**Background**
Laboratories that develop liquid cooling for electronics need to see what the coolant does inside a cold plate: which areas are starved, where bubbles sit, where the surface runs dry. We will offer them a bench cold plate with a clear window. Heaters are screwed to its back, a pump loop is piped to it, and an engineer watches it run.

**Goals**
- Take up 900 W with a coolant rise of no more than 15 K.
- Show the flow over the whole heated area.
- Open for cleaning with hand tools, and seal again without adhesive.
- Fill and drain through its two ports alone.
- Cost no more than 1,800 euros to make, at 30 a year.

**Constraints**
- Heaters: up to 300 x 250 mm, held by M5 screws on a 50 mm grid, 6 x 5.
- Coolant: inhibited 25% propylene glycol at 10 to 50 °C. The pump gives up to 2 l/min and allows 0.1 bar across the plate.
- Pressure: 1.8 bar working, proof tested at one and a half times that.
- Hoses: the supply hose ends in a swivel nut for the 8V1 thread (ISO 4570), the return hose in a G1/8 male thread (ISO 228). Both must leave by the same edge, so that the plate can be drawn off its heaters.
- The loop contains aluminium, so no copper alloy may touch the running coolant.
- Room on the bench, without hoses: 460 x 370 x 50 mm. Mass up to 12 kg, for one person to lift.
- Indoor use.

We are a thermal-equipment maker with sheet-metal work, turning, CNC milling, welding, fin folding, furnace brazing and a test bay. Outside firms supply castings, extrusions, laser and water-jet cutting, plating, heat treatment, mouldings, rubber, glass and plastics, fasteners and pipe fittings.

---

Sizes are in mm. The origin is the middle of the heat face, x runs along the long side, and the ports are on the front edge.

**What the heat and the pressure ask**

1. **Flow: 1.4 l/min.** I rate the plate at 1000 W, for margin. 1.4 l/min is 0.0238 kg/s, so the rise is 1000 / (0.0238 x 3900) = 10.8 K.

2. **Pressure: 2.1 bar, proof 3.2 bar.** On a window this large, this load governs more than the heat does. The rated coolant temperature is 5 to 60 °C.

**Getting the coolant out by the edge it came in**

3. **Two passes round an L-shaped divider.** A single pass would need a return channel to bring the outlet back beside the inlet. Four passes would double both speed and path, taking the fin loss from an estimated 2 kPa to at least 8. With 2.6 kPa in the fittings and passages, that exceeds the 10 kPa allowed. So coolant enters front left, runs up an open channel 16.5 wide, goes right through two lanes, turns at the divider's free end and returns through two more.

4. **Lanes on the bolt grid.** A rib splits each pass, giving lanes 32, 45.25, 45.25 and 58.5 wide. Mean speed in the upper pass is 23,333 mm³/s / (77.25 x 4) = 0.076 m/s.

**A window that must not bulge**

5. **Hold it down across the middle.** Held only at the rim of the 354 x 244 opening, a 10 mm sheet would see 0.47 x 0.21 x 244² / 10² = 59 MPa, about the yield of polycarbonate, and would lift well off the fins. Bolting through the divider and both ribs cuts the widest span between bolt rows to 79.5. The stress is then 0.75 x 0.21 x 79.5² / 10² = 10 MPa.

6. **Polycarbonate, 10 thick.** Glass with 91 holes would strain the cost target. The holes are 7 wide for 5 mm bolts. Over 375 mm and 40 K the sheet outgrows the aluminium by 375 x 42e-6 x 40 = 0.6, which fits the 2 mm of play.

7. **Steel between bolt and plastic.** At 2 N m an M5 bolt pulls about 2 / (0.2 x 0.005) = 2 kN. The spring washer's rim has only 20 mm², so directly on the window it would press with 100 MPa. A 4 mm stainless frame with an L-shaped arm, and two bars 21 wide, spread the load to 2000 / 486 = 4 MPa.

8. **91 bolts, one size.** The worst, at the lower bar's right end, carries 37.5 x 72.9 x 0.21 = 574 N. The washers are pressed from 1.5 to 1.4 high. An estimated 0.03 of creep and cooling costs under a third of the preload and leaves 1.4 kN. At proof the bolt sees 0.87 kN.

**Keeping the bolts dry**

9. **Three cord seals in the base.** One runs inside the rim bolts and round both sides of the divider; one circles each rib. A 2 mm EPDM cord in a groove 2.8 x 1.5 is squeezed 25% and fills 75%. The window stops on the lands, so groove depth sets the squeeze, not torque.

**Fins one can see into**

10. **Folded offset-strip mats, brazed in.** Milling fins would mean about 23 m of narrow slot per plate, and plain channels at the end of it. Folded 3003 strip, 0.2 thick, is cheaper, and each 2.5 mm strip stands half a pitch aside, so the boundary layer starts afresh. Mats are 3.8 high in a 4 mm pocket. The price is that fold tops roof half the channels.

11. **Mitred corners.** End mats hand the coolant along slanted seams to turning mats, whose fins run across the others. Our fin press wants blanks close to the finished outline, so the upper end is three mats and the turn is two. A shop that wire-cuts mats could keep each whole.

**A base with holes from every side**

12. **6061 plate, 22 thick.** It brazes with the mats. 8 mm more would add about 2.6 kg and break the mass limit. Window bolt holes are 15.5 deep and heater holes 12.5, more than 22 together, so I keep their axes at least 12.8 apart. Under the pocket, 5.5 remains above the heater holes, or 4.7 at a drill point; beside the outlet's well, the wall to one heater hole is 2.8.

13. **Ports and wells.** The port axis is 11.5 above the heat face, so the 19 mm hexagons clear it by 0.5. The 8 mm passages then lie below the pocket floor and open into wells 9 deep, through their front walls. That lets the plate vent tab up and drain tab down.

14. **Bought fittings.** Two stainless reducing bushes, G1/4 to G1/8, take the wear of the hoses off the aluminium. A charging nipple without core gives the 8V1 thread. Its 4.5 bore runs at 23,300 / 15.9 = 1.47 m/s. A brass cap closes it in storage and is off during a run.

**Making**
- Base: mill pocket, wells and ports; braze in vacuum with the mats under a flat weight; straighten and age. Then skim heat face and lands, cut grooves, drill, tap and conversion coat. Stock stays on both faces until after the furnace.
- Mats: fold and lance; fill the end and turning mats with soluble wax and mill their outlines.
- Window: mill and drill from sheet, then anneal against crazing.
- Frame and bars: laser cut from one thickness, chamfer, passivate.
- Bought: cords, bolts, spring washers, bonded seals, bushes, nipple, cap.

**Assembly**
1. Lay the three cords in the finished core.
2. Lay on window, frame and bars.
3. Fit washers and bolts; tighten from the middle outwards, crosswise, in three stages to 2 N m. They engage 9.6, with 3.4 of thread to spare.
4. Screw in the bushes with bonded seals to 10 N m, then the taped nipple.
5. Proof test with water, leak test with air, dry and cap.

**Check against the brief**
- 900 W, 15 K: met, 10.8 K at 1000 W.
- 0.1 bar: to be tested; estimate 0.05 bar at 1.4 l/min, rated at 0.08.
- 1.8 bar and proof: not yet shown. The sums leave out the stress peaks at the window's bolt holes and the scatter of bolt tension at 2 N m; both have to be worked out before release. Every plate is proof tested.
- 10 to 50 °C: growth met; creep of the window to be tested, and so is its resistance to cracking in the inhibited coolant under load; if it cracks, the sheet or the inhibitor must change.
- Flow in view: missed. Every lane is open to the eye, but a small bubble can hide under a fold top. Before release, open-topped fins milled from the base must take the place of the folded mats, which the model still has; their heat transfer, pressure loss and milling time have to be worked out first, and they will press on the 1,800 euros.
- Heaters: grid met. The largest heater reaches 3 mm past the pocket at front and back, and at the front left 29 mm of it lies outside the fins, over divider and header. How hot the heater gets at these places is still to be calculated before release.
- Hoses, one edge: met.
- No copper alloy in running coolant: met, with the cap off.
- Opening: met with one spanner and no adhesive, but 91 bolts are slow.
- Filling and draining: to be tested. Lane flow is too slow to strip small bubbles; evacuating before filling should help.
- Size: met, 411 x 331.5 x 40.9 with the cap on.
- Mass: met, 9.9 kg.
- 1,800 euros: not costed. Plastic window, laser-cut clamps, one bolt size and bought fittings serve it.
- Another weak spot: the widest lane's mat has only 0.4 to each wall, which braze filler may partly block. The milled fins that must replace the mats need no filler, and so end this.

design.py (build123d, millimetres) builds the pieces and their assembly, and ends with product, the parts list, where each made piece names the folder of its shop programs. Its other words: bodies: what moves as one, the first standing still; joins: how the copies of a body hold; joints: a tree, each at 0 in the pose drawn; stops: copies that meet at the end of a range; order: each copy with the way it comes from, and how far; show: about six seconds of the product at work; comes_out: pulls right out; yearly: how many are made in a year; spec: the ratings, loads, sizes and flows of such a product; tools: tool points with their payload.

FILE: design.py
"""Flow-visualisation liquid cold plate: a finned aluminium base under a bolted clear window."""
from math import cos, radians

from build123d import *


# Bolt grid; the origin is its middle, on the heat face
PITCH_X, PITCH_Y = 25, 26.5
RIM_X, RIM_Y = 7.5 * PITCH_X, 5 * PITCH_Y
BEND_R = 0.75 * PITCH_X  # of the bolt line, at the corners and in the arm
ARM_X, ARM_Y = -6 * PITCH_X, 0.5 * PITCH_Y
UPPER_Y, LOWER_Y = 3 * PITCH_Y, -2 * PITCH_Y
ROW_START, ROW_END = -4.5 * PITCH_X, 5.5 * PITCH_X
FOOT_BOLT = 8  # either side of the arm, between the port passages

# Outline of base, window and frame
LEFT, RIGHT, FRONT, BACK = -208, 203, -146, 142
CORNER_R = 1
TAB_W, TAB_Y, TAB_R = 65, -161, 6.5
BASE_T, WINDOW_T, CLAMP_T = 22, 10, 4
CLAMP_Z = BASE_T + WINDOW_T

# Bolts ISO 4017 M5 x 25, tightened to 2 N m
BOLT_D, BOLT_PITCH, BOLT_L, HEAD_AF, HEAD_H = 5, 0.8, 25, 8, 3.5
# Spring washers NF E 25-511 Z keep the bolts tight as the window creeps, warms and cools
WASHER_D, WASHER_BORE, WASHER_T, WASHER_RIM = 10, 5.1, 1.1, 0.7
WASHER_FREE, WASHER_H = 1.5, 1.4
CLAMP_HOLE = 5.8
WINDOW_HOLE = 7  # room for the plastic to grow
TAP_DRILL, TAP_DEPTH, DRILL_DEPTH = 4.2, 13, 15.5

# Heaters or the load are screwed to the heat face, in a grid of blind M5 holes
MOUNT_PITCH, MOUNT_COLUMNS, MOUNT_ROWS = 50, 6, 5
MOUNT_THREAD, MOUNT_DEPTH = 10, 12.5

# Coolant space and seals
LAND = 10.5  # from a bolt line to the coolant
OPEN_X, OPEN_Y = RIM_X - LAND, RIM_Y - LAND
CHANNEL_R = 5  # at the foot of the inlet channel
POCKET_R = BEND_R - LAND
POCKET_DEPTH = 4
FLOOR_Z = BASE_T - POCKET_DEPTH
# The passages open in the wells' front walls: held tab up the plate vents, and tab down it drains
WELL_W, WELL_L, WELL_R, WELL_DEPTH = 2 * POCKET_R, 17, 4.5, 9
CORD, GROOVE_W, GROOVE_DEPTH = 2, 2.8, 1.5  # squeezes the cord by 25%
SEAL_OFFSET = 2.5  # from the wall to the middle of the groove; no bend is tighter than three cords

# Ports in the base: G1/4 with a flat sealing face, to ISO 1179-1
PORT_SPACING = 35
INLET_X, OUTLET_X = ARM_X - PORT_SPACING / 2, ARM_X + PORT_SPACING / 2
PORT_Z = 11.5  # the collars' corners stay clear of the heat face
G14_D, G14_PITCH, G14_DRILL = 13.157, 1.337, 11.8
PORT_THREAD, PORT_DEPTH, PASSAGE_D, PASSAGE_L = 16, 18.5, 8, 44
POINT = 0.18  # length of a drill's point, in diameters

# Bonded seals G1/4: a steel washer with a rubber lip, and a web that centres in the stud's relief
SEAL_D, SEAL_BORE, SEAL_T, LIP_BORE, LIP_H, WEB_T = 20.6, 16.5, 2, 13.7, 2.5, 0.3

# Port fittings: two like reducing bushes, G1/4 male to G1/8 female to ISO 228, tightened to 10 N m
COLLAR_AF, COLLAR_L, COLLAR_CHAMFER = 19, 7, 1.5
STUD_L, STUD_RELIEF_D, STUD_RELIEF_L, STUD_CHAMFER = 12, 11.4, 2.5, 0.8
G18_D, G18_PITCH, G18_DRILL, BUSH_THREAD = 9.728, 0.907, 8.8, 11

# Inlet nipple: R1/8 to ISO 7-1, set in the bush with PTFE tape; its nose has the thread 8V1 of ISO 4570
NIPPLE_AF, NIPPLE_HEX, NIPPLE_PROUD, NECK_D, NECK_L = 10, 3.5, 1, 6.5, 3
NIPPLE_STUD, NIPPLE_BORE = 7.5, 4.5  # under 1.5 m/s at the rated flow
NOSE_D, NOSE_PITCH, NOSE_L = 7.7, 0.794, 5.5
NIPPLE_OUT = SEAL_T + COLLAR_L + NIPPLE_PROUD
NOSE_Z = NIPPLE_HEX + NECK_L

# Its pointed cap is unscrewed for a run, and the supply hose's swivel nut takes its place: no brass meets the coolant
CAP_AF, CAP_CHAMFER, CAP_HEX, CAP_L, SPIKE_D, TIP_D, TIP_Z = 9, 1.2, 6.5, 9, 3, 1, 12
CAP_DEPTH, CAP_SEAL_T = 6.3, 1  # a rubber disc lines its floor; the nose squeezes it by 20%
CAP_OUT, HEX_TURN = NIPPLE_OUT + NOSE_Z, 15
CAP_OFF = 10 * 360  # degrees, until it is clear of the thread

# Offset strip fins
FIN_PITCH, STRIP_L = 2.5, 2.5
FIN_T, FIN_H = 0.2, POCKET_DEPTH - 0.2
MAT_GAP = 0.5  # to the walls and between mats
UPPER_SEAM, LOWER_SEAM = 91, 129  # where the lane mats end
MITRE_TIP = 6  # what the mitres leave of the turning mat at the corners
NARROW_MAT, MIDDLE_MAT, WIDE_MAT = (13, 100), (18, 100), (24, 100)  # walls, strips
LOWER_END_MAT = (50, 18)  # as folded, before it is trimmed
# The fin press wants blanks close to the finished outline: the upper end is three mats side by side, one in each lane
# and one behind the rib, and the turning mat's upper tip is a narrower mat of its own
NARROW_END_MAT, MIDDLE_END_MAT, RIB_END_MAT = (NARROW_MAT[0], 32), (MIDDLE_MAT[0], 27), (9, 8)
TURNING_MAT, TURNING_TIP_MAT = (12, 75), (7, 22)


def row(first, last, pitch):
    return [first + i * pitch for i in range(round((last - first) / pitch) + 1)]


CORNER_IN = round(BEND_R * (1 - cos(radians(45))), 1)
SIDE_ROWS = row(PITCH_Y - RIM_Y, RIM_Y - PITCH_Y, PITCH_Y)
BAR_COLUMNS = row(ROW_START, ROW_END, PITCH_X)
RIM_BOLTS = (
    [(x, RIM_Y) for x in row(PITCH_X - RIM_X, RIM_X - PITCH_X, PITCH_X)]
    + [(x, -RIM_Y) for x in [ARM_X - FOOT_BOLT, ARM_X + FOOT_BOLT, *row(ROW_START, RIM_X - PITCH_X, PITCH_X)]]
    + [(x, y) for x in (-RIM_X, RIM_X) for y in SIDE_ROWS]
    + [(i * (RIM_X - CORNER_IN), j * (RIM_Y - CORNER_IN)) for i in (-1, 1) for j in (-1, 1)]
)
ARM_BOLTS = ([(ARM_X, y) for y in [*SIDE_ROWS[:4], ARM_Y - BEND_R]]
             + [(x, ARM_Y) for x in [ARM_X + BEND_R, *BAR_COLUMNS]])
UPPER_BOLTS = [(x, UPPER_Y) for x in [ARM_X, ARM_X + BEND_R, *BAR_COLUMNS]]
LOWER_BOLTS = [(x, LOWER_Y) for x in BAR_COLUMNS]
BOLTS = ARM_BOLTS + UPPER_BOLTS + LOWER_BOLTS + RIM_BOLTS
MOUNTS = [(at.position.X, at.position.Y) for at in GridLocations(MOUNT_PITCH, MOUNT_PITCH, MOUNT_COLUMNS, MOUNT_ROWS)]
UPWARD, DOWNWARD = (Align.CENTER, Align.CENTER, Align.MIN), (Align.CENTER, Align.CENTER, Align.MAX)


def across_corners(af):
    return af / cos(radians(30))


def mat_width(mat):
    return (mat[0] - 1) * FIN_PITCH


def mat_length(mat):
    return mat[1] * STRIP_L


def in_lane(mat, x, low, high):
    """Lays a mat from x on to the right, midway between two bolt lines."""
    return Location((x, (low + high + mat_width(mat)) / 2, FLOOR_Z), (0, 0, -90))


def at_port(x, out=0, turn=0):
    """On a port's axis, z pointing away from the plate."""
    return Location((x, TAB_Y - out, PORT_Z), (90, 0, turn))


LANE_L = mat_length(MIDDLE_MAT)
TURN_X = OPEN_X - MAT_GAP - FIN_T - mat_width(TURNING_MAT)
TURN_WALL, TURN_SEAM = OPEN_X - MAT_GAP - FIN_T / 2, MAT_GAP - OPEN_Y + mat_length(TURNING_MAT)
NARROW_END_AT = in_lane(NARROW_END_MAT, UPPER_SEAM + MAT_GAP, UPPER_Y, RIM_Y)
MIDDLE_END_AT = in_lane(MIDDLE_END_MAT, UPPER_SEAM + MAT_GAP, ARM_Y, UPPER_Y)
RIB_END_AT = in_lane(RIB_END_MAT, ROW_END + 2 * STRIP_L, UPPER_Y, UPPER_Y)
LOWER_END_AT = in_lane(LOWER_END_MAT, LOWER_SEAM + MAT_GAP, -RIM_Y, ARM_Y)
TURNING_AT = Location((TURN_WALL, TURN_SEAM, FLOOR_Z), (0, 0, 180))
TURNING_TIP_AT = Location((TURN_WALL - mat_width(TURNING_TIP_MAT), TURN_SEAM + MAT_GAP, FLOOR_Z))


def outline():
    """The plate with its port tab."""
    tab_left, tab_right = ARM_X - TAB_W / 2, ARM_X + TAB_W / 2
    with BuildSketch() as plate:
        with BuildLine():
            FilletPolyline((LEFT, FRONT), (tab_left, FRONT), (tab_left, TAB_Y), (tab_right, TAB_Y),
                           (tab_right, FRONT), (RIGHT, FRONT), (RIGHT, BACK), (LEFT, BACK), close=True,
                           radius=[CORNER_R, TAB_R, CORNER_R, CORNER_R, TAB_R, CORNER_R, CORNER_R, CORNER_R])
        make_face()
    return plate.sketch


def opening(land=LAND, inlet_r=POCKET_R):
    """A rounded rectangle less the L-shaped divider, so far inside the bolt lines."""
    x, y = RIM_X - land, RIM_Y - land
    radii = [max(r + LAND - land, CORNER_R) for r in [CHANNEL_R, inlet_r] + [POCKET_R] * 5]
    with BuildSketch() as space:
        with BuildLine():
            FilletPolyline((ROW_END, ARM_Y + land), (ARM_X - land, ARM_Y + land), (ARM_X - land, -y), (-x, -y),
                           (-x, y), (x, y), (x, -y), (ARM_X + land, -y), (ARM_X + land, ARM_Y - land),
                           (ROW_END, ARM_Y - land), radius=[BEND_R + land, *radii])
            CenterArc((ROW_END, ARM_Y), land, -90, 180)
        make_face()
    return space.sketch


def rib(bolts, land=LAND):
    """A round-ended strip along a row of bolts."""
    (x0, y), (x1, _) = bolts[0], bolts[-1]
    with BuildSketch() as slot:
        with Locations(((x0 + x1) / 2, y)):
            SlotCenterToCenter(x1 - x0, 2 * land)
    return slot.sketch


def pocket(land=LAND):
    """The coolant space."""
    with BuildSketch() as floor:
        add(opening(land))
        add([rib(UPPER_BOLTS, land), rib(LOWER_BOLTS, land)], mode=Mode.SUBTRACT)  # islands under the bars
    return floor.sketch


def wells():
    """The pits at the foot of the two channels."""
    with BuildSketch() as sumps:
        with Locations([(ARM_X + side * BEND_R, WELL_L / 2 - OPEN_Y) for side in (-1, 1)]):
            RectangleRounded(WELL_W, WELL_L, WELL_R)
        add(opening(), mode=Mode.INTERSECT)
    return sumps.sketch


def make_base():
    with BuildPart() as base:
        extrude(outline(), BASE_T, dir=(0, 0, 1))
        with BuildSketch(Plane.XY.offset(BASE_T)):  # seal grooves
            add(pocket(LAND - SEAL_OFFSET - GROOVE_W / 2))
            add(pocket(LAND - SEAL_OFFSET + GROOVE_W / 2), mode=Mode.SUBTRACT)
        extrude(amount=-GROOVE_DEPTH, mode=Mode.SUBTRACT)
        with BuildSketch(Plane.XY.offset(BASE_T)):
            add(pocket())
        extrude(amount=-POCKET_DEPTH, mode=Mode.SUBTRACT)
        with BuildSketch(Plane.XY.offset(FLOOR_Z)):
            add(wells())
        extrude(amount=-WELL_DEPTH, mode=Mode.SUBTRACT)
        with Locations([(x, y, BASE_T) for x, y in BOLTS]):
            CounterBoreHole(TAP_DRILL / 2, BOLT_D / 2, TAP_DEPTH, DRILL_DEPTH)
        with Locations([Location((x, y, 0), (180, 0, 0)) for x, y in MOUNTS]):
            CounterBoreHole(TAP_DRILL / 2, BOLT_D / 2, MOUNT_THREAD, MOUNT_DEPTH)
        with Locations(at_port(INLET_X), at_port(OUTLET_X)):
            CounterBoreHole(G14_DRILL / 2, G14_D / 2, PORT_THREAD, PORT_DEPTH)
            add(turned([(0, 0), (PASSAGE_D, 0), (PASSAGE_D, -PASSAGE_L), (0, -PASSAGE_L - POINT * PASSAGE_D)]), mode=Mode.SUBTRACT)
    return base.part


def holed_plate(shape, holes, hole_d, thickness):
    with BuildPart() as plate:
        with BuildSketch():
            add(shape)
            with Locations(holes):
                Circle(hole_d / 2, mode=Mode.SUBTRACT)
        extrude(amount=thickness)
    return plate.part


def make_window():
    return holed_plate(outline(), BOLTS, WINDOW_HOLE, WINDOW_T)


def frame_shape():
    return outline() - opening(inlet_r=CHANNEL_R)


def make_frame():
    return holed_plate(frame_shape(), ARM_BOLTS + RIM_BOLTS, CLAMP_HOLE, CLAMP_T)


def make_upper_bar():
    return holed_plate(rib(UPPER_BOLTS), UPPER_BOLTS, CLAMP_HOLE, CLAMP_T)


def make_lower_bar():
    return holed_plate(rib(LOWER_BOLTS), LOWER_BOLTS, CLAMP_HOLE, CLAMP_T)


def fin_strip(walls, shift):
    """One row of folds, across x."""
    with BuildPart() as strip:
        with BuildSketch(Plane.XZ):
            with Locations([(shift + i * FIN_PITCH, FIN_H / 2) for i in range(walls)]):
                Rectangle(FIN_T, FIN_H)
            with Locations([(shift + (i + 0.5) * FIN_PITCH, FIN_T / 2 if i % 2 else FIN_H - FIN_T / 2)
                            for i in range(-1, walls)]):
                Rectangle(FIN_PITCH + FIN_T, FIN_T)
            with Locations((-FIN_T / 2, 0)):
                Rectangle((walls - 1) * FIN_PITCH + FIN_T, FIN_H, align=Align.MIN, mode=Mode.INTERSECT)
        extrude(amount=-STRIP_L)
    return strip.part.solid()


def fin_mat(walls, strips):
    """Channels along y; every second row stands half a pitch aside."""
    folds = fin_strip(walls, 0), fin_strip(walls, FIN_PITCH / 2)
    first, *others = [Pos(Y=j * STRIP_L) * folds[j % 2] for j in range(strips)]
    return first.fuse(*others, glue=True)


def turning_zone(gap=0):
    """Between the two mitres, from the divider's end to the right-hand corners."""
    root, tip = TURN_X - gap, OPEN_X - MITRE_TIP - gap
    with BuildSketch() as zone:
        Polygon((root, ARM_Y + LAND), (root, ARM_Y - LAND), (tip, -OPEN_Y), (OPEN_X, -OPEN_Y),
                (OPEN_X, OPEN_Y), (tip, OPEN_Y), align=None)
    return zone.sketch


def end_trim(place):
    """What stays of an end mat, in its own coordinates: notched round the rib, and mitred."""
    return place.inverse() * Pos(Z=FLOOR_Z) * (pocket(LAND + MAT_GAP) - turning_zone(MAT_GAP))


def turning_trim(place):
    return place.inverse() * Pos(Z=FLOOR_Z) * (pocket(LAND + MAT_GAP) & turning_zone())


def trimmed_mat(size, trim):
    with BuildPart() as mat:
        add(fin_mat(*size))
        extrude(trim, 2 * FIN_H, both=True, mode=Mode.INTERSECT)
    return mat.solids().sort_by(SortBy.VOLUME)[-1]


def make_narrow_mat():
    return fin_mat(*NARROW_MAT)


def make_middle_mat():
    return fin_mat(*MIDDLE_MAT)


def make_wide_mat():
    return fin_mat(*WIDE_MAT)


def make_narrow_end_mat():
    return trimmed_mat(NARROW_END_MAT, end_trim(NARROW_END_AT))


def make_middle_end_mat():
    return trimmed_mat(MIDDLE_END_MAT, end_trim(MIDDLE_END_AT))


def make_rib_end_mat():
    return trimmed_mat(RIB_END_MAT, end_trim(RIB_END_AT))


def make_lower_end_mat():
    return trimmed_mat(LOWER_END_MAT, end_trim(LOWER_END_AT))


def make_turning_mat():
    return trimmed_mat(TURNING_MAT, turning_trim(TURNING_AT))


def make_turning_tip_mat():
    return trimmed_mat(TURNING_TIP_MAT, turning_trim(TURNING_TIP_AT))


def turned(profile):
    """A profile of diameters and heights, revolved."""
    with BuildPart() as piece:
        with BuildSketch(Plane.XZ):
            Polygon(*[(d / 2, z) for d, z in profile], align=None)
        revolve(axis=Axis.Z)
    return piece.part


def on_hexagon(af, profile):
    with BuildPart() as piece:
        add(turned(profile))
        with BuildSketch():
            RegularPolygon(af / 2, 6, major_radius=False)
        extrude(amount=2 * af, both=True, mode=Mode.INTERSECT)
    return piece.part


def make_port_fitting():
    d = across_corners(COLLAR_AF)
    collar = [(d - 2 * COLLAR_CHAMFER, COLLAR_L), (d + 1, COLLAR_L - COLLAR_CHAMFER - 0.5), (d + 1, 0)]
    stud = [(STUD_RELIEF_D, 0), (STUD_RELIEF_D, -STUD_RELIEF_L), (G14_D, -STUD_RELIEF_L),
            (G14_D, STUD_CHAMFER - STUD_L), (G14_D - 2 * STUD_CHAMFER, -STUD_L)]
    with BuildPart() as bush:
        add(on_hexagon(COLLAR_AF, collar + stud + [(G18_DRILL, -STUD_L), (G18_DRILL, COLLAR_L)]))
        with Locations((0, 0, COLLAR_L)):
            Hole(G18_D / 2, BUSH_THREAD)
    return bush.part


def make_inlet_nipple():  # the stud's taper is not drawn
    d, end = across_corners(NIPPLE_AF) + 1, NOSE_Z + NOSE_L
    stud = [(NIPPLE_BORE, -NIPPLE_STUD), (G18_DRILL, -NIPPLE_STUD), (G18_D, 0.5 - NIPPLE_STUD), (G18_D, 0)]
    hexagon = [(d, 0), (d, NIPPLE_HEX - 1), (G18_DRILL, NIPPLE_HEX)]
    nose = [(NECK_D, NIPPLE_HEX), (NECK_D, NOSE_Z), (NOSE_D, NOSE_Z), (NOSE_D, end - 0.5), (NECK_D, end), (NIPPLE_BORE, end)]
    return on_hexagon(NIPPLE_AF, stud + hexagon + nose)


def make_nipple_cap():
    d = across_corners(CAP_AF) + 0.2
    return on_hexagon(CAP_AF, [(NOSE_D, 0), (d - 2 * CAP_CHAMFER, 0), (d, CAP_CHAMFER), (d, CAP_HEX), (SPIKE_D, CAP_L),
                               (TIP_D, TIP_Z), (0, TIP_Z), (0, CAP_DEPTH), (NOSE_D, CAP_DEPTH)])


def make_cap_seal():  # drawn free
    with BuildPart() as disc:
        Cylinder(NOSE_D / 2, CAP_SEAL_T, align=DOWNWARD)
    return disc.part


def cord_loop(shape):  # drawn round, though the window flattens it
    path = shape.face().outer_wire()
    with BuildPart() as seal:
        with BuildSketch(Plane(path @ 0, z_dir=path % 0)):
            Circle(CORD / 2)
        sweep(path=path)
    return seal.part


def make_main_seal():  # inboard of the rim bolts, and round both sides of the divider
    return cord_loop(opening(LAND - SEAL_OFFSET))


def make_upper_seal():  # keeps the bar's bolts dry
    return cord_loop(rib(UPPER_BOLTS, LAND - SEAL_OFFSET))


def make_lower_seal():
    return cord_loop(rib(LOWER_BOLTS, LAND - SEAL_OFFSET))


def make_port_washer():
    return turned([(SEAL_BORE, -SEAL_T / 2), (SEAL_D, -SEAL_T / 2), (SEAL_D, SEAL_T / 2), (SEAL_BORE, SEAL_T / 2)])


def make_port_ring():  # the lip, drawn free; the collar squeezes it by 20%
    half = [(STUD_RELIEF_D, WEB_T / 2), (LIP_BORE, WEB_T / 2), (LIP_BORE, LIP_H / 2), (SEAL_BORE, SEAL_T / 2)]
    return turned(half + [(d, -z) for d, z in reversed(half)])


def make_bolt():
    with BuildPart() as bolt:
        with BuildSketch():
            RegularPolygon(HEAD_AF / 2, 6, major_radius=False)
        extrude(amount=HEAD_H)
        Cone(HEAD_AF / 2 + HEAD_H, HEAD_AF / 2, HEAD_H, align=UPWARD, mode=Mode.INTERSECT)
        Cylinder(BOLT_D / 2, BOLT_L, align=DOWNWARD)
    return bolt.part


def make_washer():  # as tightened
    dish = WASHER_H - WASHER_T
    return turned([(WASHER_BORE, dish), (WASHER_D - 2 * WASHER_RIM, 0), (WASHER_D, 0), (WASHER_D, WASHER_T),
                   (WASHER_BORE + 2 * WASHER_RIM, WASHER_H), (WASHER_BORE, WASHER_H)])

if __name__ == "__main__":
    middle_mat, bolt, washer = make_middle_mat(), make_bolt(), make_washer()
    port_fitting, port_washer, port_ring = make_port_fitting(), make_port_washer(), make_port_ring()
    in_groove = Location((0, 0, BASE_T - GROOVE_DEPTH + CORD / 2))
    assembly = Compound(children=[
        Location((0, 0, 0)) * make_base(),  # Base-1
        in_lane(NARROW_MAT, UPPER_SEAM - LANE_L, UPPER_Y, RIM_Y) * make_narrow_mat(),  # Narrow mat-1
        in_lane(MIDDLE_MAT, UPPER_SEAM - LANE_L, ARM_Y, UPPER_Y) * middle_mat,  # Middle mat-1
        in_lane(MIDDLE_MAT, LOWER_SEAM - LANE_L, LOWER_Y, ARM_Y) * middle_mat,  # Middle mat-2
        in_lane(WIDE_MAT, LOWER_SEAM - LANE_L, -RIM_Y, LOWER_Y) * make_wide_mat(),  # Wide mat-1
        NARROW_END_AT * make_narrow_end_mat(),  # Narrow end mat-1
        MIDDLE_END_AT * make_middle_end_mat(),  # Middle end mat-1
        RIB_END_AT * make_rib_end_mat(),  # Rib end mat-1
        LOWER_END_AT * make_lower_end_mat(),  # Lower end mat-1
        TURNING_AT * make_turning_mat(),  # Turning mat-1
        TURNING_TIP_AT * make_turning_tip_mat(),  # Turning tip mat-1
        in_groove * make_main_seal(),  # Main seal-1
        in_groove * make_upper_seal(),  # Upper seal-1
        in_groove * make_lower_seal(),  # Lower seal-1
        Location((0, 0, BASE_T)) * make_window(),  # Window-1
        Location((0, 0, CLAMP_Z)) * make_frame(),  # Frame-1
        Location((0, 0, CLAMP_Z)) * make_upper_bar(),  # Upper bar-1
        Location((0, 0, CLAMP_Z)) * make_lower_bar(),  # Lower bar-1
        *[Location((x, y, CLAMP_Z + CLAMP_T)) * washer for x, y in BOLTS],  # Washer
        *[Location((x, y, CLAMP_Z + CLAMP_T + WASHER_H)) * bolt for x, y in BOLTS],  # Bolt
        *[at_port(x, SEAL_T / 2) * port_washer for x in (INLET_X, OUTLET_X)],  # Port washer
        *[at_port(x, SEAL_T / 2) * port_ring for x in (INLET_X, OUTLET_X)],  # Port ring
        at_port(INLET_X, SEAL_T) * port_fitting,  # Inlet fitting-1
        at_port(OUTLET_X, SEAL_T) * port_fitting,  # Outlet fitting-1
        at_port(INLET_X, NIPPLE_OUT, HEX_TURN) * make_inlet_nipple(),  # Inlet nipple-1
        at_port(INLET_X, CAP_OUT, HEX_TURN) * make_nipple_cap(),  # Nipple cap-1
        at_port(INLET_X, CAP_OUT + CAP_DEPTH) * make_cap_seal(),  # Cap seal-1
    ])


def thread(male, d, pitch, start, end):
    return {"male": male, "d": d, "pitch": pitch, "from": start, "to": end}


def copies(name, count):
    return [f"{name}-{i + 1}" for i in range(count)]


def sealed_fitting(port, n):
    return {"group": port, "steps": [{"put": [f"{port} fitting-1"]},
                                     {"put": [f"Port washer-{n}", f"Port ring-{n}"], "from": [0, 1, 0], "travel": 20}]}


def cord_seal(length):
    return {"bought": f"O-ring EPDM 70, endless cord {CORD} x {length}", "material": "rubber EPDM", "finish": "black rubber"}


MATS = ["Narrow mat-1", "Middle mat-1", "Middle mat-2", "Wide mat-1", "Narrow end mat-1", "Middle end mat-1",
        "Rib end mat-1", "Lower end mat-1", "Turning mat-1", "Turning tip mat-1"]
FIN_STOCK = {"material": "aluminium 3003-H14", "finish": "aluminium"}
CLAMP_STOCK = {"material": "stainless steel 304", "finish": "stainless steel"}
BONDED_SEAL = "bonded seal G1/4, self-centring, stainless and EPDM"
CAP = "pointed hexagon cap 8V1, brass with an EPDM seal"
BUSH = "reducing bush G1/4 male to G1/8 female, hexagon 19"
BUSH_THREADS = [thread(True, G14_D, G14_PITCH, [0, 0, -STUD_RELIEF_L], [0, 0, -STUD_L]),
                thread(False, G18_D, G18_PITCH, [0, 0, COLLAR_L], [0, 0, COLLAR_L - BUSH_THREAD])]
ABOVE, IN_FRONT = {"from": [0, 0, 1], "travel": 40}, {"from": [0, -1, 0], "travel": 20}
WORKING_BAR = 2.1

product = {
    "name": "Flow-visualisation liquid cold plate",
    "yearly": 30,
    "pieces": {
        # Bought as T6; the furnace and the ageing leave the base nearer T5 and the mats soft
        "Base": {"folder": "base", "material": "aluminium 6061-T6", "finish": "aluminium", "threads": [
            thread(False, G14_D, G14_PITCH, [x, TAB_Y, PORT_Z], [x, TAB_Y + PORT_THREAD, PORT_Z])
            for x in (INLET_X, OUTLET_X)]},
        "Narrow mat": {"folder": "narrow_mat", **FIN_STOCK},
        "Middle mat": {"folder": "middle_mat", **FIN_STOCK},
        "Wide mat": {"folder": "wide_mat", **FIN_STOCK},
        "Narrow end mat": {"folder": "narrow_end_mat", **FIN_STOCK},
        "Middle end mat": {"folder": "middle_end_mat", **FIN_STOCK},
        "Rib end mat": {"folder": "rib_end_mat", **FIN_STOCK},
        "Lower end mat": {"folder": "lower_end_mat", **FIN_STOCK},
        "Turning mat": {"folder": "turning_mat", **FIN_STOCK},
        "Turning tip mat": {"folder": "turning_tip_mat", **FIN_STOCK},
        "Window": {"folder": "window", "material": "PC", "finish": "clear"},
        "Frame": {"folder": "frame", **CLAMP_STOCK},
        "Upper bar": {"folder": "upper_bar", **CLAMP_STOCK},
        "Lower bar": {"folder": "lower_bar", **CLAMP_STOCK},
        "Inlet fitting": {"bought": f"{BUSH}, black", "material": "stainless steel 316", "finish": "blackened steel",
                          "threads": BUSH_THREADS},
        "Outlet fitting": {"bought": BUSH, "material": "stainless steel 316", "finish": "stainless steel",
                           "threads": BUSH_THREADS},
        "Inlet nipple": {"bought": f"charging nipple R1/8 to 8V1, without core, bore {NIPPLE_BORE}",
                         "material": "stainless steel 316", "finish": "stainless steel", "threads": [
            thread(True, G18_D, G18_PITCH, [0, 0, 0], [0, 0, -NIPPLE_STUD]),
            thread(True, NOSE_D, NOSE_PITCH, [0, 0, NOSE_Z], [0, 0, NOSE_Z + NOSE_L])]},
        "Nipple cap": {"bought": CAP, "material": "brass C360", "finish": "brass",
                       "threads": [thread(False, NOSE_D, NOSE_PITCH, [0, 0, 0], [0, 0, NOSE_L])]},
        "Cap seal": {"bought": CAP, "material": "rubber EPDM", "finish": "black rubber"},
        "Main seal": cord_seal(2030),
        "Upper seal": cord_seal(615),
        "Lower seal": cord_seal(540),
        "Port washer": {"bought": BONDED_SEAL, "material": "stainless steel 316", "finish": "stainless steel"},
        "Port ring": {"bought": BONDED_SEAL, "material": "rubber EPDM", "finish": "black rubber"},
        "Washer": {"bought": f"conical spring washer NF E 25-511 Z M5, free height {WASHER_FREE}",
                   "material": "stainless spring steel 301", "finish": "stainless steel"},
        "Bolt": {"bought": "ISO4017 M5x25", "material": "stainless steel 304", "finish": "stainless steel"},
    },
    "bodies": {"plate": ["Base-1"], "cap": ["Nipple cap-1", "Cap seal-1"]},
    "joints": [{"name": "cap", "type": "screw", "on": "plate", "moves": "cap", "at": [INLET_X, TAB_Y - CAP_OUT, PORT_Z],
                "axis": [0, -1, 0], "pitch": NOSE_PITCH, "range": [0, CAP_OFF], "comes_out": True}],
    "stops": [{"joint": "cap", "at": 0, "between": ["Cap seal-1", "Inlet nipple-1"]}],
    "show": [{"move": {"cap": CAP_OFF}, "seconds": 3}, {"move": {"cap": 0}, "seconds": 3}],
    "joins": [[mat, "Base-1", "braze"] for mat in MATS],  # in vacuum; the filler foil is not drawn
    "order": [
        {"group": "core", "steps": [{"put": ["Base-1"]}, {"put": MATS, **ABOVE}]},
        {"put": ["@core"]},  # brazed, straightened and aged, then skimmed, grooved, tapped and coated
        {"put": ["Main seal-1", "Upper seal-1", "Lower seal-1"], **ABOVE},
        {"put": ["Window-1"], **ABOVE},
        {"put": ["Frame-1", "Upper bar-1", "Lower bar-1"], **ABOVE},
        {"put": copies("Washer", len(BOLTS)), **ABOVE},
        {"put": copies("Bolt", len(BOLTS)), **ABOVE},
        sealed_fitting("Inlet", 1), {"put": ["@Inlet"], **IN_FRONT},
        sealed_fitting("Outlet", 2), {"put": ["@Outlet"], **IN_FRONT},
        {"put": ["Inlet nipple-1"], **IN_FRONT},
        {"put": ["Nipple cap-1", "Cap seal-1"], **IN_FRONT},
    ],
    "spec": {
        "size": [RIGHT - LEFT, BACK - TAB_Y + CAP_OUT + TIP_Z, CLAMP_Z + CLAMP_T + WASHER_H + HEAD_H],
        "grams": 9900,
        "watts": 1000,
        "celsius": [5, 60],
        "mates": [["Outlet fitting-1", "G1/8"], ["Base-1", f"holes {MOUNT_PITCH}"]],
        "swap": {"pull": [0, -1, 0], "grip": "Base-1", "tools": True},  # unscrewed from its load, and drawn off by the tab
        # Inhibited coolant, in a loop without copper
        "loop": {"of": "PG25", "lpm": 1.4, "bar": WORKING_BAR, "drop_bar": 0.08},
        "flows": [{"of": "PG25", "bar": WORKING_BAR, "bore": NIPPLE_BORE, "open": {"cap": CAP_OFF},
                   "in": [INLET_X, TAB_Y - CAP_OUT - NOSE_L + 2, PORT_Z], "out": [OUTLET_X, TAB_Y - COLLAR_L, PORT_Z]}],
        # The window is bolted down along the divider and both ribs as well as the rim: 80 of free span
        "loads": [{"in": "Base-1", "bar": WORKING_BAR}, {"in": "Window-1", "bar": WORKING_BAR}],
    },
}
